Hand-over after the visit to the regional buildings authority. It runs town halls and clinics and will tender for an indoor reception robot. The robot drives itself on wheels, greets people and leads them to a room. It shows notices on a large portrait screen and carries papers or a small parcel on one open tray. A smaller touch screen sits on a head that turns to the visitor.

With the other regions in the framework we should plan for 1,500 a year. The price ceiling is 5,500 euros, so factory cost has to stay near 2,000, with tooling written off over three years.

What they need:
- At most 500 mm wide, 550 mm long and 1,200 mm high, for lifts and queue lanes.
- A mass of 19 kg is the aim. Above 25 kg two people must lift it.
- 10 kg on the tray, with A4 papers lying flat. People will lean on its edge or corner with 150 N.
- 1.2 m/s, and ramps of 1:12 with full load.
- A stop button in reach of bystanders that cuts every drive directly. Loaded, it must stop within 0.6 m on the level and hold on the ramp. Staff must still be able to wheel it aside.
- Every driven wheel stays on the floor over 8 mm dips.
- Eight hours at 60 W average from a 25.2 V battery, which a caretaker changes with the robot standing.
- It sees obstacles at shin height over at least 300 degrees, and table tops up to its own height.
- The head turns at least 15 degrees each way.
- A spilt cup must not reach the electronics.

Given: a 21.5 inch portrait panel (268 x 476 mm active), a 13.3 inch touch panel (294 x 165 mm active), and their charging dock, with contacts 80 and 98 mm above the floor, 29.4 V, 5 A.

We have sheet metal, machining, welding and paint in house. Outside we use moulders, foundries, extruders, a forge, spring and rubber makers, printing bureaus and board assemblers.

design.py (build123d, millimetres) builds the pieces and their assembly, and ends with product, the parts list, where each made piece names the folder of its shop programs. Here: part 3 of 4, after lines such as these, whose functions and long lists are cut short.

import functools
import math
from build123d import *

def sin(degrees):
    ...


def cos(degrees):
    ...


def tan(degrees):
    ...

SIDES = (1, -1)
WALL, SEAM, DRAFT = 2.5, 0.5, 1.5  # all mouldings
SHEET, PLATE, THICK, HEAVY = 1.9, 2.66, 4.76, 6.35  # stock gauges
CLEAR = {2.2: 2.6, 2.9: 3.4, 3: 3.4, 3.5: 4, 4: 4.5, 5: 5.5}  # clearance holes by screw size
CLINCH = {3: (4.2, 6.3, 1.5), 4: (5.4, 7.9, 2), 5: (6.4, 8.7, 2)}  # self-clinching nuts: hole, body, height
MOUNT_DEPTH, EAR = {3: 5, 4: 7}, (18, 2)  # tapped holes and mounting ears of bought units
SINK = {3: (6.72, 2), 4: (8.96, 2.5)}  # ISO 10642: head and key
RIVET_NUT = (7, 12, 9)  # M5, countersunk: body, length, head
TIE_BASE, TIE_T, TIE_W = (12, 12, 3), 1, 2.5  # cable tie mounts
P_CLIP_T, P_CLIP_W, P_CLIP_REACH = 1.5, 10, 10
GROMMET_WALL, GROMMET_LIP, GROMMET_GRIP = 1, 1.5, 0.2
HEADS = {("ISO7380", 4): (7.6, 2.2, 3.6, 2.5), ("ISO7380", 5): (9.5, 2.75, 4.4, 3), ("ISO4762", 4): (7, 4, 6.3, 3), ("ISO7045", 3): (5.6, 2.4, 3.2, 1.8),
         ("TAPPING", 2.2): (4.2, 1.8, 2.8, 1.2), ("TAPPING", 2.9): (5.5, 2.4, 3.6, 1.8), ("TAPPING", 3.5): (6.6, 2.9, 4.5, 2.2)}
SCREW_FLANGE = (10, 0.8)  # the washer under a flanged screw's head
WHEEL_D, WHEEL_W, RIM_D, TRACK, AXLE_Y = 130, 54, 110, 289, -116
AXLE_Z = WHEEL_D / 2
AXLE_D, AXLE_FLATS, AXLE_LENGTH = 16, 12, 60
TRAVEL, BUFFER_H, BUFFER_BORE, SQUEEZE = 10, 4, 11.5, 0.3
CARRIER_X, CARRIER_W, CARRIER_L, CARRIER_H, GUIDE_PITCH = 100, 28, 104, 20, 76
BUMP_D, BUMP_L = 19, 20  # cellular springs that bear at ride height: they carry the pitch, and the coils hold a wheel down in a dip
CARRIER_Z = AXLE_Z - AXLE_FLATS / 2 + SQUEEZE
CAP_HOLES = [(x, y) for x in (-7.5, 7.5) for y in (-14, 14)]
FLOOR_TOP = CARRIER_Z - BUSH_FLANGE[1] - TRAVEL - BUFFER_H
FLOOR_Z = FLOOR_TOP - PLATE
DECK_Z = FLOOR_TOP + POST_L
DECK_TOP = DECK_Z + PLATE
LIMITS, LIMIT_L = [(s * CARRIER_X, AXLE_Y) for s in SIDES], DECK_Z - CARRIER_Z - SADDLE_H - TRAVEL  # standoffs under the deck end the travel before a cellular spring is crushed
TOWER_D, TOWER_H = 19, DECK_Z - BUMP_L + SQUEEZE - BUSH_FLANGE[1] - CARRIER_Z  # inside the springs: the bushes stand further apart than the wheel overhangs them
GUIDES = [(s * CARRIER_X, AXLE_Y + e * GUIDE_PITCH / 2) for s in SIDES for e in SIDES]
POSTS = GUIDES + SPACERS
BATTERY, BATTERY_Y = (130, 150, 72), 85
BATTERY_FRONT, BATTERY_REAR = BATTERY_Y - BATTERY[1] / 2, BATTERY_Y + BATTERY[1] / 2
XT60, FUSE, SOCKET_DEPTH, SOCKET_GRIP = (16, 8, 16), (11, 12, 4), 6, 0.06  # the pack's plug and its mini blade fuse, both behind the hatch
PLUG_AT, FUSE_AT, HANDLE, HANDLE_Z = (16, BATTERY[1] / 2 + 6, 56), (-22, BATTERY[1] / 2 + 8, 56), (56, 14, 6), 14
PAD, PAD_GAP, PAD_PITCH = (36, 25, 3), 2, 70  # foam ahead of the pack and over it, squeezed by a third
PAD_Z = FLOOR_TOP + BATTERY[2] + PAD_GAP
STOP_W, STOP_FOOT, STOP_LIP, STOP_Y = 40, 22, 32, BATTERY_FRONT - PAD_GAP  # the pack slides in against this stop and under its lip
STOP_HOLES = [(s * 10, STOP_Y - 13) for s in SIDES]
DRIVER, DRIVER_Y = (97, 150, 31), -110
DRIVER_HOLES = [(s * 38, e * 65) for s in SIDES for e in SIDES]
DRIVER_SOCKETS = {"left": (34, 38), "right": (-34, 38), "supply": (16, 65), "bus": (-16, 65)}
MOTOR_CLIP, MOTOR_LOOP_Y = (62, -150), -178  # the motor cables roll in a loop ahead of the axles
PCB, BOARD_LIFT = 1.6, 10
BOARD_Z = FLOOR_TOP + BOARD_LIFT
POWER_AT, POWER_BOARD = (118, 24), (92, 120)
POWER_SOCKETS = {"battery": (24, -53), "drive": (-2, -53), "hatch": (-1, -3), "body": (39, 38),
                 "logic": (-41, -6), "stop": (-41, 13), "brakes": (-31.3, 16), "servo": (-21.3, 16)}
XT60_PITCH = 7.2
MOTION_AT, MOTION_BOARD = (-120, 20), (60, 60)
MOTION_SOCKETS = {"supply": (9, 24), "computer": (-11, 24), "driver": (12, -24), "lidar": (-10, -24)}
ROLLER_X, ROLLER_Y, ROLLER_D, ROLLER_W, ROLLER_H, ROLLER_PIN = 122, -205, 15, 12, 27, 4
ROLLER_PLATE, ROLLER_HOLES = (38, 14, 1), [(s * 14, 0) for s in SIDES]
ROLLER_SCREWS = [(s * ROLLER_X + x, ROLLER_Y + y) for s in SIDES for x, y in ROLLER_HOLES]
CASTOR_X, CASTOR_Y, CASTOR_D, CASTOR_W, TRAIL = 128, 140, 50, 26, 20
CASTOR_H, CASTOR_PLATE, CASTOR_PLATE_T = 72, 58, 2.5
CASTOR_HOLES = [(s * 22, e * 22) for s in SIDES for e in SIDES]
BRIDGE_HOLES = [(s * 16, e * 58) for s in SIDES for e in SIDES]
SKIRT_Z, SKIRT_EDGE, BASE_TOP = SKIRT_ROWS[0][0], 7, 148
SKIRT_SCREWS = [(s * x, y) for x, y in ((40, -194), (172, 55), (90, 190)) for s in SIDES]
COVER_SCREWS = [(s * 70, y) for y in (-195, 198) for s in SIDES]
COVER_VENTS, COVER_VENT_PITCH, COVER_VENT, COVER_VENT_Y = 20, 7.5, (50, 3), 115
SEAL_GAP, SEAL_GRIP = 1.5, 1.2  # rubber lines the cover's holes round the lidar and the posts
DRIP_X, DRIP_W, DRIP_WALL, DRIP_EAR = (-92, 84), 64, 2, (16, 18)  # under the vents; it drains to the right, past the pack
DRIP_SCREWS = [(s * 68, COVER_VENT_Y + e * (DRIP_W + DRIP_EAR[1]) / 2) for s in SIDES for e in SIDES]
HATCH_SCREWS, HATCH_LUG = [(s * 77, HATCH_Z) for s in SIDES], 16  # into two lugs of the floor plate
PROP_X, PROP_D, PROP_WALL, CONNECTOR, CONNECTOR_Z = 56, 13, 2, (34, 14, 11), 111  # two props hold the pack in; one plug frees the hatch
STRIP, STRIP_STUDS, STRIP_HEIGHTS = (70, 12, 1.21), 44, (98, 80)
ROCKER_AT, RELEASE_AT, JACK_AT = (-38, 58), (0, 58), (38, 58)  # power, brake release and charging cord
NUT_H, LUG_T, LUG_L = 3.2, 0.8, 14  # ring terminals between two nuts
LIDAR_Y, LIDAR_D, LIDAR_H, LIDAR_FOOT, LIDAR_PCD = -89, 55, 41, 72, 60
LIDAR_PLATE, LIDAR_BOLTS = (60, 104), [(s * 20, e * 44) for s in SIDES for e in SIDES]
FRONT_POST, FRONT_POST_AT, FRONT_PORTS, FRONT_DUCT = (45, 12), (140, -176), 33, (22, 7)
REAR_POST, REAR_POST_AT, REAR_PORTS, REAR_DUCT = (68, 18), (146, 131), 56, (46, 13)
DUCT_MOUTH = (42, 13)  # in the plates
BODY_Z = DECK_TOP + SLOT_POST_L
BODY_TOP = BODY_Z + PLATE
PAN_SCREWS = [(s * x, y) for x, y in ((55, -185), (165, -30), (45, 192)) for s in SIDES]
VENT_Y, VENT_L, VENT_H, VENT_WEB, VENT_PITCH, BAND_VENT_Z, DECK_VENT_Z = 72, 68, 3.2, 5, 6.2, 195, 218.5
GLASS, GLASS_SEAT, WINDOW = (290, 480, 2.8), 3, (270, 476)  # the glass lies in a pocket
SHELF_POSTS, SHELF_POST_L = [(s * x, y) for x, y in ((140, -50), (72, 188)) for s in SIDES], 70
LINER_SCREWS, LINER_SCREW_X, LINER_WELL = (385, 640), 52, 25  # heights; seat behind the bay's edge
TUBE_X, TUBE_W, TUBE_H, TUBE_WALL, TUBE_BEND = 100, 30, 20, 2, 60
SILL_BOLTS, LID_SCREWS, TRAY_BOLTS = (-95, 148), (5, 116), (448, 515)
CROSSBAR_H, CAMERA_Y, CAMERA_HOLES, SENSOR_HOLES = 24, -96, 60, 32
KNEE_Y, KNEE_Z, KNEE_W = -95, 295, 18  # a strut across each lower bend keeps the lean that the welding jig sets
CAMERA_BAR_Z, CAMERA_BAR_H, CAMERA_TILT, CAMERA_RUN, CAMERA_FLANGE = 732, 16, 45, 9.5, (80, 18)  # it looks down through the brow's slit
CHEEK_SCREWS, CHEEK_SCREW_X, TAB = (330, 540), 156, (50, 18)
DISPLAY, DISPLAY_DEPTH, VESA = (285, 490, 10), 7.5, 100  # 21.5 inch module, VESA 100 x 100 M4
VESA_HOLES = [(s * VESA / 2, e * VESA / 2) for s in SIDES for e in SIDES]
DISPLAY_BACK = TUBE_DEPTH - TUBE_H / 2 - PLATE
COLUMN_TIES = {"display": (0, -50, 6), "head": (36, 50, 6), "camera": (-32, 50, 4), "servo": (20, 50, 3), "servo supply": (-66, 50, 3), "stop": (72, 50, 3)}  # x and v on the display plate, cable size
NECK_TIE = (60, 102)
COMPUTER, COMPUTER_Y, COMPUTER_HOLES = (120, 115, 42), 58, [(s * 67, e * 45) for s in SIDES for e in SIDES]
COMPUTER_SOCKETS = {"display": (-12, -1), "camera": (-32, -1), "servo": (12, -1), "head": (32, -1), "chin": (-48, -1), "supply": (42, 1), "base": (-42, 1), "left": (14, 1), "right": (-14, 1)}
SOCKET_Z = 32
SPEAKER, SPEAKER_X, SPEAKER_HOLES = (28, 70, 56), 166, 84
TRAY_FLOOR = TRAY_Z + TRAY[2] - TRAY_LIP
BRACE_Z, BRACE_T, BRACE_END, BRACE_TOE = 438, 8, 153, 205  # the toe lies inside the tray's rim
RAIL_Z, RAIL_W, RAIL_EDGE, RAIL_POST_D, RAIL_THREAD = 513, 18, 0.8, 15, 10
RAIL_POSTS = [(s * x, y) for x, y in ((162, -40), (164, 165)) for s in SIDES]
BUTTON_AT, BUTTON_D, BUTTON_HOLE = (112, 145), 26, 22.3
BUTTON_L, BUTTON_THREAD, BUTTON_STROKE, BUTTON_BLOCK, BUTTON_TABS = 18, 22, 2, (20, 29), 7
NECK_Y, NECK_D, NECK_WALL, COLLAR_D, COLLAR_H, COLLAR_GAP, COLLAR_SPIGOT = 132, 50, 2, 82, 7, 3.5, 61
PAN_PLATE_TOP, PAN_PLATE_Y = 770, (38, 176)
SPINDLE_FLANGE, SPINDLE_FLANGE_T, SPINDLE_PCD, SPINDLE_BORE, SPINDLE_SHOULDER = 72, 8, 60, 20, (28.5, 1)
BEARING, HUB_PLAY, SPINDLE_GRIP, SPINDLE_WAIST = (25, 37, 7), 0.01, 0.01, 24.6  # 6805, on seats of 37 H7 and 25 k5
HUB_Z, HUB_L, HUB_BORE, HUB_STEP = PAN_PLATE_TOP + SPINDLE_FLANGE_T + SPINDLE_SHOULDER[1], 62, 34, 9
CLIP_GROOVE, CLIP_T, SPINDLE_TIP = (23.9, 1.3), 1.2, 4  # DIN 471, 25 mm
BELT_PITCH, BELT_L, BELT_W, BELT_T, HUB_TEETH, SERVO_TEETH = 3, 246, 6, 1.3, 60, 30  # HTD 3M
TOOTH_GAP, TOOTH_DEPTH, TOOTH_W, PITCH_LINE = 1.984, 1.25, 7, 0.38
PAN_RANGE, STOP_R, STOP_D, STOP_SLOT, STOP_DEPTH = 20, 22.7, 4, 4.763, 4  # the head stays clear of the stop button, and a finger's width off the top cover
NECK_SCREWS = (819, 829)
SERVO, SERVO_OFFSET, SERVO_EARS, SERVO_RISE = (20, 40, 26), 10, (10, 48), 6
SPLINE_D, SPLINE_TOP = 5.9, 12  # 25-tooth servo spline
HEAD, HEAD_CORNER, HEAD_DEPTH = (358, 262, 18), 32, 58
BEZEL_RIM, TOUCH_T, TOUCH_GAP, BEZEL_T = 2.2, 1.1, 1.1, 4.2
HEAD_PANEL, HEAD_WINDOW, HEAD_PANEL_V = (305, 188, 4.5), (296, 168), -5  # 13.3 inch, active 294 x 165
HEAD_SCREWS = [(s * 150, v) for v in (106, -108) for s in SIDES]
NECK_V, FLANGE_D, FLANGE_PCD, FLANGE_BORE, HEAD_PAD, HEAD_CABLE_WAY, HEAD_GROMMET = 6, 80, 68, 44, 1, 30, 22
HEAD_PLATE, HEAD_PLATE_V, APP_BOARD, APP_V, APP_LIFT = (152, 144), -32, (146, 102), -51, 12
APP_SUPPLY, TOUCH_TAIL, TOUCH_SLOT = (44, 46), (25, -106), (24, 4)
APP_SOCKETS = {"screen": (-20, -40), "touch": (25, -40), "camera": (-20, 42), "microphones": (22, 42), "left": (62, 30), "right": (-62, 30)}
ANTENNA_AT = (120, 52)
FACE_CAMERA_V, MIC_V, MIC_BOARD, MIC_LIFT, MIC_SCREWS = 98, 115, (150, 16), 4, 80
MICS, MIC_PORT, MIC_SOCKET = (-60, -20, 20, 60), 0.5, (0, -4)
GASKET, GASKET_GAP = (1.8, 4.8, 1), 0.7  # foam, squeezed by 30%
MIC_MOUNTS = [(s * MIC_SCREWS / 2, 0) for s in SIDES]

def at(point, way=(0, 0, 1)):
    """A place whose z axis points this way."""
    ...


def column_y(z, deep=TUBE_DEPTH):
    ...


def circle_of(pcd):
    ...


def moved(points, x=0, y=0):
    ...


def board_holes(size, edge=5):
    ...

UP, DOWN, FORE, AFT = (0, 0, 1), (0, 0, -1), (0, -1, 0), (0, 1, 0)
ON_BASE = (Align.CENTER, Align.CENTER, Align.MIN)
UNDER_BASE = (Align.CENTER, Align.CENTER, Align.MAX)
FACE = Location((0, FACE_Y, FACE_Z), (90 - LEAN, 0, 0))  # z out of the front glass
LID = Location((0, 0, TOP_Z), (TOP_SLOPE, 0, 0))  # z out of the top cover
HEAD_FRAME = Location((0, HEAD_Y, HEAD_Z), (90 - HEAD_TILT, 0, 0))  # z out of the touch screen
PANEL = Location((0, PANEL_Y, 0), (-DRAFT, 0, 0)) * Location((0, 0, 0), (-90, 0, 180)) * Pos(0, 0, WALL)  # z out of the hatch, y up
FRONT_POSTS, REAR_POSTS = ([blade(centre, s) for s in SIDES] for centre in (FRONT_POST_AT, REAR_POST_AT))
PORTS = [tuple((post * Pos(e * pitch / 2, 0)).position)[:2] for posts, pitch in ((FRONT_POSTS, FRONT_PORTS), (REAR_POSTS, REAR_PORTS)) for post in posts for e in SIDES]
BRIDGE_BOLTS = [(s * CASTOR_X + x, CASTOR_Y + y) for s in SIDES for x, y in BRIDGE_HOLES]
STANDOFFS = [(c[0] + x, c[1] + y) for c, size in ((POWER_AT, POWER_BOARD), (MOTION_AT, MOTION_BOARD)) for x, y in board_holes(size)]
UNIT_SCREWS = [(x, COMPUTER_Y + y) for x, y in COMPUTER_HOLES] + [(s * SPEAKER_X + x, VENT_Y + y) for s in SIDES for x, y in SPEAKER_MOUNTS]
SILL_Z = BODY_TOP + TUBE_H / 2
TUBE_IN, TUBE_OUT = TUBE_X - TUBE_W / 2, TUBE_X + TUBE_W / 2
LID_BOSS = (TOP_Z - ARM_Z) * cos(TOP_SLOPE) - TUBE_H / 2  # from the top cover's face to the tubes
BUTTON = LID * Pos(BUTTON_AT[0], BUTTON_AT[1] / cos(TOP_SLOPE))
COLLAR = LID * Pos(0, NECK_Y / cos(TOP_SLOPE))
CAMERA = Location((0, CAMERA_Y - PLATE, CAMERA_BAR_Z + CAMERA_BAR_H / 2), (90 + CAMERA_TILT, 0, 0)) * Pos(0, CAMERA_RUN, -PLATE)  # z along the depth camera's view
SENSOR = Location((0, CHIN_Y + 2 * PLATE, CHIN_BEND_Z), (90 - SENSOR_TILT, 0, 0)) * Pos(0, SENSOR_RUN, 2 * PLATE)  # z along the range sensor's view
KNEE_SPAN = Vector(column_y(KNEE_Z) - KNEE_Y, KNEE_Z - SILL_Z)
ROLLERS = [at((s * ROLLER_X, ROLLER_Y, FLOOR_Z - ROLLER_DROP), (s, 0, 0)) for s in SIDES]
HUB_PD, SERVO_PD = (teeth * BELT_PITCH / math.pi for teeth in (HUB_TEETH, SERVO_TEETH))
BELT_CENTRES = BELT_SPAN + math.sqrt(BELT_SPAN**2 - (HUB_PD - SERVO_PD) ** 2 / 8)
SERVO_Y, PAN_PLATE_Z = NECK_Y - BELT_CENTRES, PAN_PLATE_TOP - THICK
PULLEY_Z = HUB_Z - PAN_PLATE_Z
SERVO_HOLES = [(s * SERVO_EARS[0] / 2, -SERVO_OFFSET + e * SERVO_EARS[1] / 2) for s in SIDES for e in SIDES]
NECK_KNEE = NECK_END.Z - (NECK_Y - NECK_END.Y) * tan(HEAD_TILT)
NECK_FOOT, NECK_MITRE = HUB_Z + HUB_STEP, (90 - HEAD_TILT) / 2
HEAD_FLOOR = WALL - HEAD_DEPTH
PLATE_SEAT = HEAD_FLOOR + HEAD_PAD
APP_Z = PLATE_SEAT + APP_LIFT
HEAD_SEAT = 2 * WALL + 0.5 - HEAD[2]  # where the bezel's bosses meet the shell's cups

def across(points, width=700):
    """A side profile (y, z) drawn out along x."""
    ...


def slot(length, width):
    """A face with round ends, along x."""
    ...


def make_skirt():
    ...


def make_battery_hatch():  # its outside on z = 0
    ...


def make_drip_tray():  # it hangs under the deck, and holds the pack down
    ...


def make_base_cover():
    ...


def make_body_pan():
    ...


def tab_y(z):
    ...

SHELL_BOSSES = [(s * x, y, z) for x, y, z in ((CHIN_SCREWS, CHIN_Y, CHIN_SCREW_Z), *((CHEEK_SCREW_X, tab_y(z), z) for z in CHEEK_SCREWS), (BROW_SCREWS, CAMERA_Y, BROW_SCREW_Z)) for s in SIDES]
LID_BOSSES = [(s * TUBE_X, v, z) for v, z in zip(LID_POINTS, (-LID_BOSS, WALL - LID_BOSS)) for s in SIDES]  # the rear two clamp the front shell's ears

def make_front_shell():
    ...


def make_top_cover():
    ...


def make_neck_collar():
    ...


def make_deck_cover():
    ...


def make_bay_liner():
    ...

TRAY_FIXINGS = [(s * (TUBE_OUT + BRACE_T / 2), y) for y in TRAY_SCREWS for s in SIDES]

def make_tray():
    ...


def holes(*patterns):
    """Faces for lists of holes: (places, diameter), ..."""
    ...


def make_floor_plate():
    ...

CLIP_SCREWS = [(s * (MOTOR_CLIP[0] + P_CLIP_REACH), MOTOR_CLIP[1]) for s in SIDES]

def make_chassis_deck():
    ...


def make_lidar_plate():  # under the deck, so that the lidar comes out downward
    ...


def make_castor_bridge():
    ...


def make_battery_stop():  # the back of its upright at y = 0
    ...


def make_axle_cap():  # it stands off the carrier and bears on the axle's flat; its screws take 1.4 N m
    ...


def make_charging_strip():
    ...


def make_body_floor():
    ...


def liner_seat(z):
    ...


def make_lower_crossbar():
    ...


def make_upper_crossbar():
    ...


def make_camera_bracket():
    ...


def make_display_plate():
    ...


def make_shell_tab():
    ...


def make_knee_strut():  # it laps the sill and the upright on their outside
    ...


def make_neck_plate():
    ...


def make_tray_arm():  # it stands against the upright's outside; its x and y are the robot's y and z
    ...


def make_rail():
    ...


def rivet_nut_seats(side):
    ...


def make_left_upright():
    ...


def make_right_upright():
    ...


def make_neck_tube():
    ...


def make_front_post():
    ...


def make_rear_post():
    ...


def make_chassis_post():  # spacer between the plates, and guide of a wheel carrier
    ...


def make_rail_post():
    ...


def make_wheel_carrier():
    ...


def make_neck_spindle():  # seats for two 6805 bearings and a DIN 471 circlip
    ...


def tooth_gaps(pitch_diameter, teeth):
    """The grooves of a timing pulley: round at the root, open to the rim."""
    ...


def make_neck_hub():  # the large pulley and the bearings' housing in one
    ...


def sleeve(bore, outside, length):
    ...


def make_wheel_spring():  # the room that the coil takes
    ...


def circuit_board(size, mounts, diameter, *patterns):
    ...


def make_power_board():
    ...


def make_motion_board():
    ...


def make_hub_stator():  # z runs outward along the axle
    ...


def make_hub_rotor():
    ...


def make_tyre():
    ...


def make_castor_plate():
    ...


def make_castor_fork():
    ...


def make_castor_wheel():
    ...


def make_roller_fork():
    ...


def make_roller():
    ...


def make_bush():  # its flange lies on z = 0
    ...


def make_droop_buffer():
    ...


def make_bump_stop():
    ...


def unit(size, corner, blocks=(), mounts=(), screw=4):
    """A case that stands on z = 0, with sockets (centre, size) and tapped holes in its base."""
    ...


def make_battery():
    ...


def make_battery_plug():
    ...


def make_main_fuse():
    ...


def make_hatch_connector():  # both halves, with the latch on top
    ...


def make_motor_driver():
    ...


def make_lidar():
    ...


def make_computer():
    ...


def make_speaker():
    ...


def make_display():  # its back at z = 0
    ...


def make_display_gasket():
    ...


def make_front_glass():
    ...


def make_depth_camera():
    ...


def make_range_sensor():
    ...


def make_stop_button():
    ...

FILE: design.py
def make_stop_cap():
    with BuildPart() as cap:
        with Locations((0, 0, 1 + BUTTON_STROKE)):
            Cylinder(BUTTON_D / 2, 3.5, align=ON_BASE)
            fillet(cap.edges().sort_by(Axis.Z)[-1], 2.5)
            Cylinder(7.97, 8, align=UNDER_BASE)
    return cap.part


def nut(size, flats, height):
    with BuildPart() as part:
        with BuildSketch():
            RegularPolygon(flats / 2, 6, major_radius=False)
            Circle(size / 2, mode=Mode.SUBTRACT)
        extrude(amount=height)
    return part.part


def make_button_nut():
    return nut(BUTTON_THREAD, 27, 4)


def make_pan_servo():  # its ears' top at z = 0; their wide holes let it slide 0.5 each way to tension the belt
    with BuildPart() as servo:
        with Locations((0, -SERVO_OFFSET, SERVO_RISE)):
            Box(*SERVO, align=UNDER_BASE)
        with Locations((0, -SERVO_OFFSET, 0)):
            Box(SERVO[0], SERVO_EARS[1] + 7, 2.5, align=UNDER_BASE)
        with Locations(SERVO_HOLES):
            Cylinder(4 / 2, 2.5, align=UNDER_BASE, mode=Mode.SUBTRACT)
        Cylinder(6.5, SERVO_RISE + 1.5, align=ON_BASE)
        Cylinder(SPLINE_D / 2 + 0.03, SERVO_RISE + 1.5, align=ON_BASE, mode=Mode.SUBTRACT)
    return servo.part


def make_servo_shaft():
    with BuildPart() as shaft:
        Cylinder(SPLINE_D / 2, SPLINE_TOP, align=ON_BASE)
        with Locations((0, 0, SPLINE_TOP)):
            Cylinder(3 / 2, MOUNT_DEPTH[3], align=UNDER_BASE, mode=Mode.SUBTRACT)
    return shaft.part


def make_servo_pulley():
    rim = SERVO_PD / 2 - PITCH_LINE
    with BuildPart() as pulley:
        with BuildSketch(Plane.XY.offset(PULLEY_Z)):
            Circle(rim)
            add(tooth_gaps(SERVO_PD, SERVO_TEETH), mode=Mode.SUBTRACT)
        extrude(amount=TOOTH_W)
        with Locations((0, 0, PULLEY_Z - 0.4), (0, 0, PULLEY_Z + TOOTH_W + 0.4)):
            Cylinder(rim + 1.8, 0.8)
        with Locations((0, 0, SERVO_RISE + 2)):
            Cylinder(7, PULLEY_Z - SERVO_RISE - 2, align=ON_BASE)
        Cylinder(SPLINE_D / 2, SPLINE_TOP, align=ON_BASE, mode=Mode.SUBTRACT)
        Cylinder(CLEAR[3] / 2, 30, align=ON_BASE, mode=Mode.SUBTRACT)
        with Locations((0, 0, SPLINE_TOP + 2.5)):
            Cylinder(3.5, 10, align=ON_BASE, mode=Mode.SUBTRACT)
    return pulley.part


def make_belt():  # drawn without its teeth
    def loop(extra):
        large, small = HUB_PD / 2 - PITCH_LINE + extra, SERVO_PD / 2 - PITCH_LINE + extra
        slant = math.degrees(math.asin((large - small) / BELT_CENTRES))
        a, b = Vector(large * cos(slant), -large * sin(slant)), Vector(small * cos(slant), -BELT_CENTRES - small * sin(slant))
        c, d = Vector(-b.X, b.Y), Vector(-a.X, a.Y)
        return Wire([Edge.make_three_point_arc(a, (0, large), d), Edge.make_line(d, c), Edge.make_three_point_arc(c, (0, -BELT_CENTRES - small), b), Edge.make_line(b, a)])

    with BuildPart() as belt:
        extrude(Face(loop(BELT_T), [loop(0)]), BELT_W, UP)
    return belt.part


def make_bearing_inner():
    return sleeve(BEARING[0], 28.8, BEARING[2])


def make_bearing_outer():
    return sleeve(28.9, BEARING[1], BEARING[2])


def make_circlip():
    with BuildPart() as clip:
        add(sleeve(CLIP_GROOVE[0], 28.6, CLIP_T))
        with Locations((BEARING[0] / 2, 0, 0)):
            Box(8, 3, CLIP_T, align=ON_BASE, mode=Mode.SUBTRACT)
    return clip.part


def make_stop_pin():
    with BuildPart() as pin:
        Cylinder(STOP_D / 2, 12, align=ON_BASE)
        chamfer(pin.edges().filter_by(GeomType.CIRCLE), 0.4)
    return pin.part


def make_touch_glass():
    with BuildPart() as glass:
        with BuildSketch():
            inset = BEZEL_RIM + TOUCH_GAP
            RectangleRounded(HEAD[0] - 2 * inset, HEAD[1] - 2 * inset, HEAD_CORNER - inset)
            add(holes(([(x, MIC_V) for x in MICS], 1.2)), mode=Mode.SUBTRACT)
        extrude(amount=TOUCH_T)
        with Locations(TOUCH_TAIL):  # the root of its flexible tail
            Box(TOUCH_SLOT[0] - 6, 1, 6, align=UNDER_BASE)
    return glass.part


def make_head_display():
    return unit(HEAD_PANEL, 1, [((0, -70, -1.5), (22, 6, 3))])


def make_face_camera():
    with BuildPart() as camera:
        add(unit((38, 12, 4), 1, [((-12, 0, -1.5), (8, 5, 3))]))
        Cylinder(3, 6.5, align=ON_BASE)
    return camera.part


def make_application_board():
    with BuildPart() as board:
        add(circuit_board(APP_BOARD, board_holes(APP_BOARD), 3.2))
        with Locations((0, 0, PCB)):
            Box(48, 44, 3, align=ON_BASE)
            with GridLocations(5, 0, 10, 1):
                Box(1.5, 44, 11, align=ON_BASE)
            with Locations(list(APP_SOCKETS.values())):
                Box(10, 6, 4, align=ON_BASE)
            with Locations(APP_SUPPLY):
                Box(16, 10, 8, align=ON_BASE)
    return board.part


def make_antenna():
    return unit((40, 12, 0.6), 1, [((0, 0, 1.5), (4, 4, 2))])


def make_rocker_switch():
    with BuildPart() as switch:
        Box(21, 15, 2, align=ON_BASE)
        Box(19, 12.7, 11, align=UNDER_BASE)
        Box(7.8, 4.8, 17, align=UNDER_BASE)
        add(Rot(0, 0, 90) * across([(-8.3, 2), (8.3, 2), (8.3, 5), (-8.3, 3)], 10))
    return switch.part

def make_charging_socket():
    with BuildPart() as socket:
        Cylinder(5, 2, align=ON_BASE)
        Cylinder(4, 8, align=UNDER_BASE)
        Cylinder(3.25, 13, align=UNDER_BASE)
        with Locations((0, 0, 2)):
            Cylinder(2.8, 9, align=UNDER_BASE, mode=Mode.SUBTRACT)
    return socket.part


def hexagon_standoff(length):
    with BuildPart() as post:
        with BuildSketch():
            RegularPolygon(4, 6, major_radius=False)
        extrude(amount=length)
        with Locations((0, 0, 4), (0, 0, length - 4)):
            Cylinder(4 / 2, 8, mode=Mode.SUBTRACT)
    return post.part


def make_deck_standoff():
    return hexagon_standoff(SHELF_POST_L)


def make_travel_stop():
    return hexagon_standoff(LIMIT_L)


def make_board_spacer():
    return nut(3, 5.5, BOARD_LIFT)


def make_rivet_nut():  # its head lies flush with z = 0; the bulge behind the wall is left off
    body, length, head = RIVET_NUT
    with BuildPart() as insert:
        Cylinder(body / 2, length, align=UNDER_BASE)
        Cone(body / 2, head / 2, (head - body) / 2, align=UNDER_BASE)
        Cylinder(5 / 2, length, align=UNDER_BASE, mode=Mode.SUBTRACT)
    return insert.part


def make_cable_clip():  # for a motor's cable, which runs along y; its screw stands on the origin
    radius = 3 + P_CLIP_T
    with BuildPart() as clip:
        Box(P_CLIP_REACH, P_CLIP_W, P_CLIP_T, align=(Align.MIN, Align.CENTER, Align.MIN))
        Cylinder(P_CLIP_W / 2, P_CLIP_T, align=ON_BASE)
        with Locations(at((P_CLIP_REACH, 0, radius), AFT)):
            Cylinder(radius - 0.1, P_CLIP_W)
            Cylinder(3, P_CLIP_W, mode=Mode.SUBTRACT)
        Cylinder(CLEAR[4] / 2, P_CLIP_T, align=ON_BASE, mode=Mode.SUBTRACT)
    return clip.part


def make_battery_pad():
    return unit(PAD, 2)


def make_microphone_gasket():
    return sleeve(*GASKET)


def grommet(size, bore, thickness):
    """A split rubber lining for an opening in sheet: its lip on z = 0, its body below. Its second lip is left off"""
    with BuildPart() as lining:
        for spare, height in ((2 * GROMMET_LIP, GROMMET_WALL), (GROMMET_GRIP, -thickness)):
            with BuildSketch():
                add(slot(size[0] + spare, size[1] + spare))
                add(slot(*bore), mode=Mode.SUBTRACT)
            extrude(amount=height)
    return lining.part


def make_duct_grommet():
    return grommet(DUCT_MOUTH, [size - 2 * GROMMET_WALL for size in DUCT_MOUTH], PLATE)


def cover_grommet(size):
    """It lines a hole in the base cover, and grips what stands in it."""
    return grommet([side + 2 * SEAL_GAP for side in size], [side - SEAL_GRIP for side in size], WALL)


def make_lidar_grommet():
    return cover_grommet((LIDAR_D, LIDAR_D))


def make_front_grommet():
    return cover_grommet(FRONT_POST)


def make_rear_grommet():
    return cover_grommet(REAR_POST)


def make_head_grommet():  # it grips the head's cable
    return grommet((HEAD_GROMMET,) * 2, (6, 6), SHEET)


def tie_height(cable):
    return TIE_BASE[2] + TIE_T + cable / 2


def make_tie_mount(cable):  # the cable runs along y
    with BuildPart() as mount:
        Box(*TIE_BASE, align=ON_BASE)
        Box(cable / 2, TIE_W, TIE_BASE[2] + TIE_T, align=ON_BASE)
        with Locations(at((0, 0, tie_height(cable)), AFT)):
            Cylinder(cable / 2 + 0.8 * TIE_T, TIE_W)
            Cylinder(cable / 2, TIE_W, mode=Mode.SUBTRACT)
    return mount.part


def make_ring_terminal():
    with BuildPart() as lug:
        with BuildSketch():
            Circle(4)
            Rectangle(LUG_L, 4, align=(Align.MIN, Align.CENTER))
            Circle(4.3 / 2, mode=Mode.SUBTRACT)
        extrude(amount=LUG_T)
        with Locations(at((LUG_L, 0, LUG_T / 2), (1, 0, 0))):
            Cylinder(2.2, 7, align=UNDER_BASE)
    return lug.part


def make_sunk_screw(size, length):
    head, key = SINK[size]
    with BuildPart() as screw:
        with BuildSketch(Plane.XZ):
            Polygon((0, -length), (0.4 * size, -length), (size / 2, 0.1 * size - length), (size / 2, (size - head) / 2), (head / 2, 0), (0, 0), align=None)
        revolve()
        with BuildSketch():
            RegularPolygon(key / 2, 6, major_radius=False)
        extrude(amount=-0.7 * key, mode=Mode.SUBTRACT)
    return screw.part


def make_screw(standard, size, length):
    head, height, crown, drive = HEADS[standard, size]
    side = {"ISO7380": 0.2, "ISO4762": 0.9}.get(standard, 0.55) * height
    point, tip = (0.8 * size, 0.1 * size) if standard == "TAPPING" else (0.12 * size, 0.38 * size)
    with BuildPart() as screw:
        with BuildSketch(Plane.XZ):
            Polygon((0, -length), (tip, -length), (size / 2, point - length), (size / 2, 0), (head / 2, 0), (head / 2, side), (crown / 2, height), (0, height), align=None)
        revolve()
        with BuildSketch(Plane.XY.offset(height)):
            RegularPolygon(drive / 2, 6, major_radius=False)
        extrude(amount=-0.55 * height, mode=Mode.SUBTRACT)
    return screw.part


def make_flanged_screw(size, length):
    with BuildPart() as screw:
        add(make_screw("TAPPING", size, length))
        Cylinder(SCREW_FLANGE[0] / 2, SCREW_FLANGE[1], align=ON_BASE)
    return screw.part


def make_clinch_nut(size):
    shank, body, height = CLINCH[size]
    with BuildPart() as clinch:
        Cylinder(body / 2, height, align=ON_BASE)
        Cylinder(shank / 2, 0.9, align=UNDER_BASE)
        Cylinder(size / 2, 3 * height, mode=Mode.SUBTRACT)
    return clinch.part


def make_standoff(length):
    return sleeve(3, CLINCH[3][0], length)


def make_stud():
    with BuildPart() as stud:
        Cylinder(4 / 2, 12, align=ON_BASE)
    return stud.part


# ---------------------------------------------------------------- fasteners, by what they hold
def on_plate(points, z, way=UP):
    return [at((x, y, z), way) for x, y in points]


def on_frame(frame, points, z, way=UP):
    return [frame * place for place in on_plate(points, z, way)]


HANDS = {"left": 1, "right": -1}
LINER_POINTS = [(s * LINER_SCREW_X, z) for z in LINER_SCREWS for s in SIDES]
BRIDGE_Z = CASTOR_H + PLATE
# Each strip is wired at its left stud; x of a terminal points away from the middle
TERMINALS = [PANEL * Location((-STRIP_STUDS / 2, z, -WALL - NUT_H - LUG_T), (0, 0, 180)) for z in STRIP_HEIGHTS]
# Foam on the battery stop's upright and under its lip, and under the drip tray
PADS = [Location((0, STOP_Y, FLOOR_TOP + BATTERY[2] / 3), (-90, 0, 0)), Pos(0, STOP_Y + STOP_LIP - PAD[1] / 2, PAD_Z - PAD[2]),
        *(Pos(s * PAD_PITCH / 2, COVER_VENT_Y, PAD_Z - PAD[2]) for s in SIDES)]
# Every machine screw and nut has a thread-locking patch
FIXINGS = {
    "Screw M5x12": {
        "floor": on_plate(POSTS, FLOOR_Z, DOWN), "deck": on_plate(POSTS, DECK_TOP),
        "slot posts": on_plate(PORTS, DECK_Z, DOWN), "body": on_plate(PORTS, BODY_TOP),
        "spindle": on_plate(moved(circle_of(SPINDLE_PCD), 0, NECK_Y), PAN_PLATE_Z, DOWN)},
    "Screw M5x10": {
        **{hand + " castor": on_plate(moved(CASTOR_HOLES, s * CASTOR_X, CASTOR_Y), CASTOR_H - CASTOR_PLATE_T, DOWN) for hand, s in HANDS.items()},
        "bridges": on_plate(BRIDGE_BOLTS, DECK_TOP)},
    "Screw M5x8": {"sills": on_plate([(s * TUBE_X, y) for s in SIDES for y in SILL_BOLTS], BODY_TOP + TUBE_WALL)},
    "Screw M5x20": {"tray arms": [Pos(s * TUBE_X, 0) * place * Pos(0, 0, BRACE_T) for s in SIDES for place in rivet_nut_seats(s)]},
    "Screw M4x8": {
        "skirt": on_plate(SKIRT_SCREWS, FLOOR_Z - WALL, DOWN), "battery stop": on_plate(STOP_HOLES, FLOOR_Z, DOWN), "drip tray": on_plate(DRIP_SCREWS, DECK_Z - DRIP_WALL, DOWN),
        "driver": on_plate(moved(DRIVER_HOLES, 0, DRIVER_Y), FLOOR_Z, DOWN), "cover": on_plate(COVER_SCREWS, DECK_TOP + WALL),
        "pan": on_plate(PAN_SCREWS, BODY_Z - WALL, DOWN), "standoffs": on_plate(SHELF_POSTS, BODY_Z, DOWN),
        "computer and speakers": on_plate(UNIT_SCREWS, BODY_TOP + EAR[1]), "display": on_frame(FACE, VESA_HOLES, -DISPLAY_BACK - PLATE, DOWN),
        "deck": on_plate(SHELF_POSTS, BODY_TOP + SHELF_POST_L + WALL), "liner": [at((x, liner_seat(z) + WALL, z), AFT) for x, z in LINER_POINTS],
        "lidar plate": on_plate(moved(LIDAR_BOLTS, 0, LIDAR_Y), DECK_Z - SHEET, DOWN), "travel stops": on_plate(LIMITS, DECK_TOP),
        "cable clips": on_plate(CLIP_SCREWS, DECK_Z - P_CLIP_T, DOWN), "rollers": on_plate(ROLLER_SCREWS, FLOOR_Z - ROLLER_PLATE[2], DOWN),
        "neck": [at((0, NECK_Y + NECK_D / 2, z), AFT) for z in NECK_SCREWS]},
    "Screw M4x10": {"rail posts": on_plate(RAIL_POSTS, TRAY_FLOOR - WALL, DOWN), "hatch": on_frame(PANEL, HATCH_SCREWS, 0)},
    "Sunk screw M3x10": {"tray": on_plate(TRAY_FIXINGS, TRAY_FLOOR)},
    "Sunk screw M4x12": {"rail": on_plate(RAIL_POSTS, RAIL_Z + THICK)},
    "Screw M4x12": {
        **{hand: on_plate(moved(CAP_HOLES, s * CARRIER_X, AXLE_Y), CARRIER_Z - SQUEEZE - HEAVY, DOWN) for hand, s in HANDS.items()},
        "head": on_frame(HEAD_FRAME, moved(circle_of(FLANGE_PCD), 0, NECK_V), PLATE_SEAT + SHEET)},
    "Screw M3x6": {
        "Power board": on_plate(STANDOFFS[:4], BOARD_Z + PCB), "Motion board": on_plate(STANDOFFS[4:], BOARD_Z + PCB), "spacers": on_plate(STANDOFFS, FLOOR_Z, DOWN),
        "lidar": on_plate(moved(circle_of(LIDAR_PCD), 0, LIDAR_Y), DECK_Z - SHEET, DOWN),
        "range sensor": on_frame(SENSOR, [(s * SENSOR_HOLES / 2, 0) for s in SIDES], -PLATE, DOWN),
        "camera": on_frame(CAMERA, [(s * CAMERA_HOLES / 2, 0) for s in SIDES], -PLATE, DOWN),
        "servo": on_plate(moved(SERVO_HOLES, 0, SERVO_Y), PAN_PLATE_Z - 2.5, DOWN), "pulley": on_plate([(0, SERVO_Y)], PAN_PLATE_Z + SPLINE_TOP + 2.5),
        "application board": on_frame(HEAD_FRAME, moved(board_holes(APP_BOARD), 0, APP_V), APP_Z + PCB)},
    "Tapping screw 3.5x13": {name: [at((x, y + PLATE, z), AFT) for x, y, z in bosses] for name, bosses in (("chin", SHELL_BOSSES[:2]), ("front shell", SHELL_BOSSES[2:]))},
    "Tapping screw 3.5x16": {"top cover": on_frame(LID, [p[:2] for p in LID_BOSSES], -LID_BOSS - TUBE_WALL, DOWN)},
    "Tapping screw 2.9x9.5": {"bezel": on_frame(HEAD_FRAME, HEAD_SCREWS, HEAD_SEAT - WALL, DOWN)},
    "Tapping screw 2.2x6.5": {"microphones": on_frame(HEAD_FRAME, moved(MIC_MOUNTS, 0, MIC_V), -BEZEL_T - MIC_LIFT - PCB, DOWN)},
    "Nut M4": {"strips": on_frame(PANEL, [(s * STRIP_STUDS / 2, z) for z in STRIP_HEIGHTS for s in SIDES], -WALL, DOWN), "terminals": [place * at((0, 0, 0), DOWN) for place in TERMINALS]},
}
# Pressed into the sheet that is named
PRESSED = {
    "Clinch nut M4": {
        "Floor plate-1": on_plate(SKIRT_SCREWS + ROLLER_SCREWS, FLOOR_TOP) + on_frame(PANEL, HATCH_SCREWS, -2 * WALL - PLATE, DOWN),
        "Battery stop-1": on_plate(STOP_HOLES, FLOOR_TOP + SHEET),
        "Chassis deck-1": on_plate(COVER_SCREWS, DECK_Z, DOWN) + on_plate(moved(LIDAR_BOLTS, 0, LIDAR_Y) + CLIP_SCREWS + DRIP_SCREWS, DECK_TOP),
        "Body floor-1": on_plate(PAN_SCREWS, BODY_TOP) + on_plate(UNIT_SCREWS, BODY_Z, DOWN),
        **{bar: [at((s * LINER_SCREW_X, liner_seat(z) - PLATE, z), FORE) for s in SIDES] for bar, z in zip(("Lower crossbar-1", "Upper crossbar-1"), LINER_SCREWS)}},
    "Clinch nut M5": {
        **{f"Castor bridge-{n}": on_plate(moved(CASTOR_HOLES, s * CASTOR_X, CASTOR_Y), BRIDGE_Z) + on_plate(moved(BRIDGE_HOLES, s * CASTOR_X, CASTOR_Y), DECK_Z - PLATE, DOWN) for n, s in enumerate(SIDES, 1)},
        "Body floor-1": on_plate([(s * TUBE_X, y) for s in SIDES for y in SILL_BOLTS], BODY_Z, DOWN)},
    "Standoff M3x12": {"Head plate-1": on_frame(HEAD_FRAME, moved(board_holes(APP_BOARD), 0, APP_V), PLATE_SEAT)},
    "Stud M4x12": {f"Charging strip-{n}": on_frame(PANEL, [(s * STRIP_STUDS / 2, z) for s in SIDES], STRIP[2], DOWN) for n, z in enumerate(STRIP_HEIGHTS, 1)},
}
# Stuck to the sheet that is named
TIES = {f"Tie mount {size}": {"Display plate-1": [FACE * Location((x, v, -DISPLAY_BACK - PLATE), (180, 0, 0)) for x, v, d in COLUMN_TIES.values() if d == size]} for size in (6, 4, 3)}
TIES["Tie mount 6"]["Neck plate-1"] = [Location((*NECK_TIE, PAN_PLATE_Z), (180, 0, 0))]
RIVETED = {"Rivet nut M5": {f"{hand.capitalize()} upright-1": [Pos(s * TUBE_X, 0) * place for place in rivet_nut_seats(s)] for hand, s in HANDS.items()}}
FASTENERS = {**FIXINGS, **PRESSED, **TIES, **RIVETED}


def places(piece):
    return [place for group in FASTENERS[piece].values() for place in group]


def named(piece, group):
    """The copies of a fastener that serve in one place."""
    groups = [key for key, spots in FASTENERS[piece].items() for _ in spots]
    return [f"{piece}-{n}" for n, key in enumerate(groups, 1) if key == group]


def copies(piece, *numbers):
    return [f"{piece}-{n}" for n in numbers]


def put(names, way=UP, travel=150):
    return {"put": [names] if isinstance(names, str) else names, "from": [round(v, 4) for v in way], "travel": travel}


def drive_in(piece, group, travel=20, sense=1):
    """Steps that bring these fasteners in along their axes."""
    ways = {}
    for name, place in zip(named(piece, group), FASTENERS[piece][group]):
        ways.setdefault(tuple(round(sense * v, 4) for v in place.z_axis.direction), []).append(name)
    return [put(names, way, travel) for way, names in ways.items()]


def group(name, first, *steps):
    return {"group": name, "steps": [{"put": [first] if isinstance(first, str) else first}, *steps]}


# ---------------------------------------------------------------- cables
def lead(d, *points, body="chassis", finish="black rubber"):
    """A cable through corner points, bent to a radius of 3.4 diameters."""
    spots = [Vector(p) for p in points]
    ways = [(b - a).normalized() for a, b in zip(spots, spots[1:])]
    through = [(spots[0], ways[0])]
    for corner, before, after in zip(spots[1:], ways, ways[1:]):
        reach = 3.4 * d * tan(before.get_angle(after) / 2)
        through += [(corner - before * reach, before), (corner + after * reach, after)]
    through.append((spots[-1], ways[-1]))
    kept = [b for a, b in zip([None, *through], through) if a is None or (b[0] - a[0]).length > 0.5]
    return {"d": d, "finish": finish, "through": [[body, [round(v, 2) for v in p], [round(v, 4) for v in w]] for p, w in kept]}


def plug(board, sockets, name, z):
    return (board[0] + sockets[name][0], board[1] + sockets[name][1], z)


def power(name, z=None):
    return plug(POWER_AT, POWER_SOCKETS, name, z or BOARD_Z + PCB + 8)


def motion(name, z=None):
    return plug(MOTION_AT, MOTION_SOCKETS, name, z or BOARD_Z + PCB + 6)


def driver(name, z=None):
    return plug((0, DRIVER_Y), DRIVER_SOCKETS, name, z or FLOOR_TOP + DRIVER[2] + 8)


def computer(name, out=0):
    x, end = COMPUTER_SOCKETS[name]
    return (x, COMPUTER_Y + end * (COMPUTER[1] / 2 + 4 + out), BODY_TOP + SOCKET_Z)


def column(x, z):
    return (x, column_y(z), z)


def tied(name):
    """Two points of a cable's straight run through its tie on the display plate."""
    x, v, size = COLUMN_TIES[name]
    return [(FACE * Pos(x, v + step, -DISPLAY_BACK - PLATE - tie_height(size))).position for step in (-140, 60)]


def in_head(x, v, z):
    return (HEAD_FRAME * Pos(x, v, z)).position


def app(name, z=None):
    return in_head(*plug((0, APP_V), APP_SOCKETS, name, z or APP_Z + PCB + 4))


def in_hatch(x, z, deep):
    return (PANEL * Pos(x, z, -WALL - deep)).position


def hatch_cable():
    """Along the pack and across behind it: the loop lets the hatch come 100 mm away before it is unplugged."""
    end, turn = (in_hatch(x, CONNECTOR_Z, CONNECTOR[2] / 2) for x in (CONNECTOR[0] / 2, 40))
    lane, behind, low = 88, BATTERY_REAR + 7, 69
    return lead(6, power("hatch"), power("hatch", 85), (power("hatch")[0], 55, 85), (lane, 88, low), (lane, behind, low), (turn.X, behind, low), turn, end)


def hatch_leads():
    """From the two strips, the two switches and the socket to the hatch's connector."""
    lug, end, under = NUT_H + LUG_T / 2, -STRIP_STUDS / 2 - LUG_L, CONNECTOR_Z - CONNECTOR[1] / 2
    strips = [lead(2, in_hatch(end, z, lug), in_hatch(x, z, lug), in_hatch(x, CONNECTOR_Z + rise, deep), in_hatch(-CONNECTOR[0] / 2, CONNECTOR_Z + rise, deep), finish=finish)
              for z, x, rise, deep, finish in zip(STRIP_HEIGHTS, (-43.5, -47), (0.5, 4.5), (8, lug), ("red rubber", "black rubber"))]
    return strips + [lead(2.5, in_hatch(*place, deep), in_hatch(*place, 25), in_hatch(place[0], place[1] + 18, 25), in_hatch(x, under - 10, 6), in_hatch(x, under, 6))
                     for place, deep, x in ((ROCKER_AT, 17 - WALL, -13), (RELEASE_AT, 17 - WALL, -8), (JACK_AT, 13 - WALL, -3))]


def heavy_leads(pole, finish):
    """One pole of the 2.5 mm2 leads from the battery's plug along its side to the power board, and on to the motor driver."""
    pin, level = Vector(pole * XT60_PITCH / 2, 0), Vector(0, 0, pole * XT60_PITCH / 2)
    battery = Vector(XT60[0] / 2, BATTERY_Y, FLOOR_TOP) + Vector(PLUG_AT) + level
    inlet, outlet, supply = Vector(power("battery")) + pin, Vector(power("drive")) + pin, Vector(driver("supply")) - pin
    lane, height = BATTERY[0] / 2 + 6.5, 116 + 2 * pole
    return [lead(3.5, battery, *((x, y, battery.Z) for x, y in ((lane, battery.Y), (lane, -4), (inlet.X, -4), (inlet.X, inlet.Y))), inlet, finish=finish),
            lead(3.5, outlet, (outlet.X, outlet.Y, height), (supply.X, supply.Y, height), supply, finish=finish)]


def brake_lead(hand):
    """From the power board to the brake's pair, which leaves the motor's cable at its plug and passes the driver by."""
    s, height = HANDS[hand], 92
    start, end = Vector(power("brakes")) + Vector(2 * s, 0), Vector(driver(hand)) + Vector(0, 4.5)
    return lead(2.5, start, (start.X, start.Y, height), (start.X, -14 - 6 * s, height), (end.X, -37 - 11 * s, height), (end.X, end.Y, height), end, finish="yellow rubber")


def head_leads():
    """From the application board to the bezel, each with a fold: the bezel lifts 150 mm before one is taut."""
    panel, flat = HEAD_PANEL_V - 70, dict(body="head", finish="orange plastic")
    return [
        lead(1, app("screen"), app("screen", -26), in_head(-110, panel, -26), in_head(-110, panel, -17), in_head(0, panel, -17), in_head(0, panel, -BEZEL_T - HEAD_PANEL[2] - 3), **flat),
        lead(1, app("touch"), app("touch", -26), in_head(110, -96, -26), in_head(110, -96, -14), in_head(*TOUCH_TAIL, -14), in_head(*TOUCH_TAIL, -TOUCH_T - 6.3), **flat),
        lead(1, app("camera"), app("camera", -24), in_head(-100, 20, -24), in_head(-100, 50, -14), in_head(-12, 80, -13.5), in_head(-12, FACE_CAMERA_V, -14.5), in_head(-12, FACE_CAMERA_V, -BEZEL_T - 7), **flat),
        lead(3, app("microphones"), app("microphones", -20), in_head(100, 10, -20), in_head(100, 50, -14), in_head(22, 62, -12), in_head(0, 88, -12), in_head(0, MIC_V + MIC_SOCKET[1] - 3, -12), body="head")]


def motor_cable(hand):
    """Forward from the axle, and back under the deck: the loop between rolls as the wheel rises and falls."""
    s, top, carrier = HANDS[hand], DECK_Z - P_CLIP_T - 3, hand + " carrier"
    x, radius = s * MOTOR_CLIP[0], (top - AXLE_Z) / 2
    moving = lead(6, (s * (TRACK / 2 - AXLE_LENGTH), AXLE_Y, AXLE_Z), (x, AXLE_Y, AXLE_Z), (x, MOTOR_LOOP_Y, AXLE_Z), body=carrier)
    fixed = lead(6, (x, MOTOR_LOOP_Y, top), (x, AXLE_Y, top), driver(hand, top), driver(hand))
    return {**fixed, "through": [*moving["through"], ["chassis", [x, round(MOTOR_LOOP_Y - radius, 2), round(top - radius, 2)], list(UP)], *fixed["through"]]}


def head_cable():
    """Up the column, along the top arm and through the spindle; it twists in the neck, and ends in a loop that lets its plug be drawn."""
    knee, level = (0, NECK_Y, NECK_KNEE), PAN_PLATE_Z - tie_height(6)
    fixed = lead(6, computer("head"), computer("head", 175), column(32, 330), *tied("head"), column(NECK_TIE[0], 715), (NECK_TIE[0], -10, 738), (NECK_TIE[0], 60, level),
                 (NECK_TIE[0], NECK_Y, level), (0, NECK_Y, level), (0, NECK_Y, HUB_Z + 10))
    x, v, z = APP_SUPPLY[0], NECK_V + 44, APP_Z + PCB + 4
    turning = lead(6, (0, NECK_Y, HUB_Z + HUB_L + 15), knee, in_head(0, NECK_V, z + 6), in_head(0, v, z + 6), in_head(x, v, z), in_head(x, APP_V + APP_BOARD[1] / 2, z), body="head")
    return {**fixed, "through": fixed["through"] + turning["through"]}


def cables():
    duct = [[tuple((post * Pos(along, 0)).position)[:2] for along in (-11, 0, 11)] for post in REAR_POSTS]
    socket_z = BODY_TOP + SOCKET_Z
    display = [(FACE * Pos(0, v, -DISPLAY_BACK - PLATE - tie_height(6))).position for v in (-200, -10)]
    button = [(BUTTON * Pos(*point)).position for point in ((-40, -30, -18), (-32, 0, -32), (-4.9, 3, -32))]
    camera, chin = ([(frame * Pos(0, 0, -back)).position for back in (turn, 5)] for frame, turn in ((CAMERA, 13), (SENSOR, 28)))
    earth = (COMPUTER_SOCKETS["supply"][0], COMPUTER_Y + COMPUTER[1] / 2), (SHELF_POSTS[2][0], SHELF_POSTS[2][1] - 4)  # from the computer's ground to the body floor
    servo = Vector(-SERVO[0] / 2, SERVO_Y - SERVO_OFFSET, PAN_PLATE_Z - 13)
    return [
        *heavy_leads(1, "red rubber"), *heavy_leads(-1, "black rubber"),
        *(motor_cable(hand) for hand in HANDS),
        *(brake_lead(hand) for hand in HANDS),
        hatch_cable(), *hatch_leads(),
        lead(3, power("logic"), power("logic", 125), motion("supply", 125), motion("supply")),
        lead(3, motion("driver"), motion("driver", 100), driver("bus", 100), driver("bus")),
        lead(3, motion("lidar"), motion("lidar", 112), (-50, -40, 112), (0, LIDAR_Y, 112), (0, LIDAR_Y, DECK_Z - 5)),
        lead(6, power("body"), power("body", 104), (80, power("body")[1], 104), (80, duct[0][0][1], 104), (*duct[0][0], 104), (*duct[0][0], socket_z + 14), (computer("supply")[0] + 50, 172, socket_z), computer("supply", 50), computer("supply"), finish="red rubber"),
        lead(2, (*earth[0], BODY_TOP + 14), (earth[0][0], 135, BODY_TOP + 14), (earth[1][0], 150, BODY_TOP + 1), (*earth[1], BODY_TOP + 1), finish="green rubber"),
        lead(4, motion("computer"), motion("computer", 104), (-84, 80, 104), (-84, 124, 104), (*duct[1][0], 104), (*duct[1][0], socket_z), computer("base", 36), computer("base")),
        lead(3, power("stop"), power("stop", 88), (power("stop")[0], 78, 88), (174, 84, 88), (174, duct[0][1][1], 88), (*duct[0][1], 88), (*duct[0][1], 255), (72, 20, 255), (72, -130, 255),
             column(72, 330), *tied("stop"), column(72, 725), (72, 10, 774), *button, finish="yellow rubber"),
        lead(3, power("servo"), power("servo", 95), (179, 82, 95), (179, duct[0][2][1], 95), (*duct[0][2], 95), (*duct[0][2], 249), (-66, 0, 249), (-66, -130, 249),
             column(-66, 330), *tied("servo supply"), column(-40, 715), (-40, -10, 738), (-40, servo.Y, servo.Z), servo, finish="yellow rubber"),
        lead(6, computer("display"), computer("display", 175), *display),
        lead(4, computer("camera"), computer("camera", 175), column(-32, 330), *tied("camera"), column(-32, 655), (-20, -62, 690), (0, -62, camera[0].Z), *camera),
        head_cable(),
        lead(3, computer("servo"), computer("servo", 175), column(12, 330), *tied("servo"), column(40, 715), (40, -10, 738), (40, servo.Y, servo.Z), (-servo.X, servo.Y, servo.Z)),
        lead(2.5, computer("chin"), computer("chin", 120), (computer("chin")[0], chin[0].Y, chin[0].Z), *chin),
        *(lead(2.5, computer(hand), computer(hand, 14), (s * 60, 134, socket_z + 14), (s * 100, VENT_Y, socket_z + 14), (s * (SPEAKER_X - SPEAKER[0] / 2 - 4), VENT_Y, socket_z + 14)) for hand, s in HANDS.items()),
        *head_leads(),
        *(lead(1.1, app(hand), app(hand, -30), in_head(s * ANTENNA_AT[0], ANTENNA_AT[1], -30), in_head(s * ANTENNA_AT[0], ANTENNA_AT[1], HEAD_FLOOR + 2.5), body="head", finish="grey plastic") for hand, s in HANDS.items()),
    ]


# ---------------------------------------------------------------- assembly
if __name__ == "__main__":
    wheels = [Location((s * TRACK / 2, AXLE_Y, AXLE_Z), (0, s * 90, 0)) for s in SIDES]
    castors = [Pos(s * CASTOR_X, CASTOR_Y, CASTOR_H) for s in SIDES]
    bearings = [Pos(0, NECK_Y, z) for z in (HUB_Z, HUB_Z + HUB_L - BEARING[2])]
    servo = Pos(0, SERVO_Y, PAN_PLATE_Z)
    battery = Pos(0, BATTERY_Y, FLOOR_TOP)
    facing = Rot(90, 0, 0)  # z toward the front
    knee = Location((KNEE_Y + KNEE_SPAN.X / 2, SILL_Z + KNEE_SPAN.Y / 2, 0), (0, 0, math.degrees(math.atan2(KNEE_SPAN.Y, KNEE_SPAN.X))))

    def each(spots, piece):
        return [place * piece for place in spots]

    assembly = Compound(children=[
        Pos(0, 0, FLOOR_Z) * make_floor_plate(),  # Floor plate-1
        Pos(0, 0, DECK_Z) * make_chassis_deck(),  # Chassis deck-1
        *each([Pos(x, y, FLOOR_TOP) for x, y in POSTS], make_chassis_post()),  # Chassis post
        *each([Pos(s * CARRIER_X, AXLE_Y, CARRIER_Z) for s in SIDES], make_wheel_carrier()),  # Wheel carrier
        *each([Pos(s * CARRIER_X, AXLE_Y, CARRIER_Z - SQUEEZE - HEAVY) for s in SIDES], make_axle_cap()),  # Axle cap
        *each([at((x, y, CARRIER_Z + z), way) for x, y in GUIDES for z, way in ((TOWER_H, UP), (0, DOWN))], make_bush()),  # Bush

        *each([Pos(x, y, FLOOR_TOP) for x, y in GUIDES], make_droop_buffer()),  # Droop buffer
        *each([Pos(x, y, DECK_Z - BUMP_L) for x, y in GUIDES], make_bump_stop()),  # Bump stop
        *each(on_plate(LIMITS, DECK_Z - LIMIT_L), make_travel_stop()),  # Travel stop
        *each([Pos(x, y, CARRIER_Z + CARRIER_H) for x, y in GUIDES], make_wheel_spring()),  # Wheel spring
        *each(wheels, make_hub_stator()),  # Hub stator
        *each(wheels, make_hub_rotor()),  # Hub rotor
        *each(wheels, make_tyre()),  # Tyre
        *each([Location((x, y, DECK_Z), (180, 0, 180 * (x > 0))) for x, y in CLIP_SCREWS], make_cable_clip()),  # Cable clip
        *each([Pos(s * ROLLER_X, ROLLER_Y, FLOOR_Z) for s in SIDES], make_roller_fork()),  # Roller fork
        *each(ROLLERS, make_roller()),  # Roller
        *each([place * Pos(0, 0, PLATE) for place in castors], make_castor_bridge()),  # Castor bridge
        *each(castors, make_castor_plate()),  # Castor plate
        *each(castors, make_castor_fork()),  # Castor fork
        *each([Location((s * CASTOR_X, CASTOR_Y + TRAIL, CASTOR_D / 2), (0, 90, 0)) for s in SIDES], make_castor_wheel()),  # Castor wheel
        battery * make_battery(),  # Battery-1
        battery * Pos(PLUG_AT) * make_battery_plug(),  # Battery plug-1
        battery * Pos(FUSE_AT) * make_main_fuse(),  # Main fuse-1
        Pos(0, STOP_Y, FLOOR_TOP) * make_battery_stop(),  # Battery stop-1
        Pos() * make_drip_tray(),  # Drip tray-1
        *each(PADS, make_battery_pad()),  # Battery pad
        Pos(0, DRIVER_Y, FLOOR_TOP) * make_motor_driver(),  # Motor driver-1
        Pos(*POWER_AT, BOARD_Z) * make_power_board(),  # Power board-1
        Pos(*MOTION_AT, BOARD_Z) * make_motion_board(),  # Motion board-1
        *each(on_plate(STANDOFFS, FLOOR_TOP), make_board_spacer()),  # Board spacer
        Pos(0, LIDAR_Y, DECK_Z - SHEET) * make_lidar_plate(),  # Lidar plate-1
        Pos(0, LIDAR_Y, DECK_Z) * make_lidar(),  # Lidar-1
        *each([Pos(0, 0, DECK_TOP) * post for post in FRONT_POSTS], make_front_post()),  # Front post
        *each([Pos(0, 0, DECK_TOP) * post for post in REAR_POSTS], make_rear_post()),  # Rear post
        *each([post * place for place in (Location((0, 0, DECK_Z), (180, 0, 0)), Pos(0, 0, BODY_TOP)) for post in REAR_POSTS], make_duct_grommet()),  # Duct grommet
        Pos() * make_skirt(),  # Skirt-1
        PANEL * make_battery_hatch(),  # Battery hatch-1
        PANEL * Location((0, CONNECTOR_Z, -WALL), (180, 0, 0)) * make_hatch_connector(),  # Hatch connector-1
        *each([PANEL * Pos(0, z) for z in STRIP_HEIGHTS], make_charging_strip()),  # Charging strip
        *each(TERMINALS, make_ring_terminal()),  # Ring terminal
        PANEL * Pos(*ROCKER_AT) * make_rocker_switch(),  # Power switch-1
        PANEL * Pos(*RELEASE_AT) * make_rocker_switch(),  # Release switch-1
        PANEL * Pos(*JACK_AT) * make_charging_socket(),  # Charging socket-1
        PANEL * Pos(*JACK_AT, -WALL - 4) * nut(8, 13, 4),  # Socket nut-1
        Pos() * make_base_cover(),  # Base cover-1
        Pos(0, LIDAR_Y, BASE_TOP) * make_lidar_grommet(),  # Lidar grommet-1
        *each([Pos(0, 0, BASE_TOP) * post for post in FRONT_POSTS], make_front_grommet()),  # Front grommet
        *each([Pos(0, 0, BASE_TOP) * post for post in REAR_POSTS], make_rear_grommet()),  # Rear grommet
        Pos() * make_body_pan(),  # Body pan-1
        Pos(0, 0, BODY_Z) * make_body_floor(),  # Body floor-1
        *each([Pos(x, y, BODY_TOP) for x, y in SHELF_POSTS], make_deck_standoff()),  # Deck standoff
        Pos(0, COMPUTER_Y, BODY_TOP) * make_computer(),  # Computer-1
        *each([Location((s * SPEAKER_X, VENT_Y, BODY_TOP), (0, 0, 90 - s * 90)) for s in SIDES], make_speaker()),  # Speaker
        SENSOR * make_range_sensor(),  # Range sensor-1
        Pos(TUBE_X, 0, 0) * make_left_upright(),  # Left upright-1
        Pos(-TUBE_X, 0, 0) * make_right_upright(),  # Right upright-1
        *each([Plane.YZ.offset(x).location * knee for x in (TUBE_OUT, -TUBE_OUT - PLATE)], make_knee_strut()),  # Knee strut
        Location((0, liner_seat(LINER_SCREWS[0]), LINER_SCREWS[0]), (0, 0, 180)) * make_lower_crossbar(),  # Lower crossbar-1
        Location((0, liner_seat(LINER_SCREWS[1]), LINER_SCREWS[1]), (0, 0, 180)) * make_upper_crossbar(),  # Upper crossbar-1
        Pos(0, CAMERA_Y, CAMERA_BAR_Z) * make_camera_bracket(),  # Camera bracket-1
        FACE * Pos(0, 0, -DISPLAY_BACK - PLATE) * make_display_plate(),  # Display plate-1
        *each([Pos(s * TUBE_OUT, tab_y(z) + PLATE, z) * facing * Rot(0, 0, 90 - s * 90) for z in CHEEK_SCREWS for s in SIDES], make_shell_tab()),  # Shell tab
        Pos(0, NECK_Y, PAN_PLATE_Z) * make_neck_plate(),  # Neck plate-1
        FACE * Pos(0, 0, -DISPLAY_BACK) * make_display(),  # Display-1
        FACE * Pos(0, 0, -DISPLAY_DEPTH) * make_display_gasket(),  # Display gasket-1
        CAMERA * make_depth_camera(),  # Depth camera-1
        Pos() * make_front_shell(),  # Front shell-1
        FACE * Pos(0, 0, -GLASS_SEAT) * make_front_glass(),  # Front glass-1
        LID * make_top_cover(),  # Top cover-1
        COLLAR * make_neck_collar(),  # Neck collar-1
        BUTTON * make_stop_button(),  # Stop button-1
        BUTTON * make_stop_cap(),  # Stop cap-1
        BUTTON * Pos(0, 0, -WALL - 4) * make_button_nut(),  # Button nut-1
        Pos() * make_deck_cover(),  # Deck cover-1
        Pos() * make_bay_liner(),  # Bay liner-1
        *each([Plane.YZ.offset(x).location for x in (TUBE_OUT, -TUBE_OUT - BRACE_T)], make_tray_arm()),  # Tray arm
        Pos() * make_tray(),  # Tray-1
        *each([Pos(x, y, TRAY_FLOOR) for x, y in RAIL_POSTS], make_rail_post()),  # Rail post
        Pos(0, 0, RAIL_Z) * make_rail(),  # Rail-1
        Pos(0, NECK_Y, PAN_PLATE_TOP) * make_neck_spindle(),  # Neck spindle-1
        *each([Pos(0, NECK_Y + e * STOP_R, PAN_PLATE_TOP) for e in SIDES], make_stop_pin()),  # Stop pin
        *each(bearings, make_bearing_inner()),  # Bearing inner
        *each(bearings, make_bearing_outer()),  # Bearing outer
        Pos(0, NECK_Y, HUB_Z) * make_neck_hub(),  # Neck hub-1
        Pos(0, NECK_Y, HUB_Z + HUB_L + 0.05) * make_circlip(),  # Circlip-1
        servo * make_pan_servo(),  # Pan servo-1
        servo * make_servo_shaft(),  # Servo shaft-1
        servo * make_servo_pulley(),  # Servo pulley-1
        Pos(0, NECK_Y, HUB_Z + (TOOTH_W - BELT_W) / 2) * make_belt(),  # Belt-1
        Pos(0, NECK_Y, NECK_FOOT) * make_neck_tube(),  # Neck tube-1
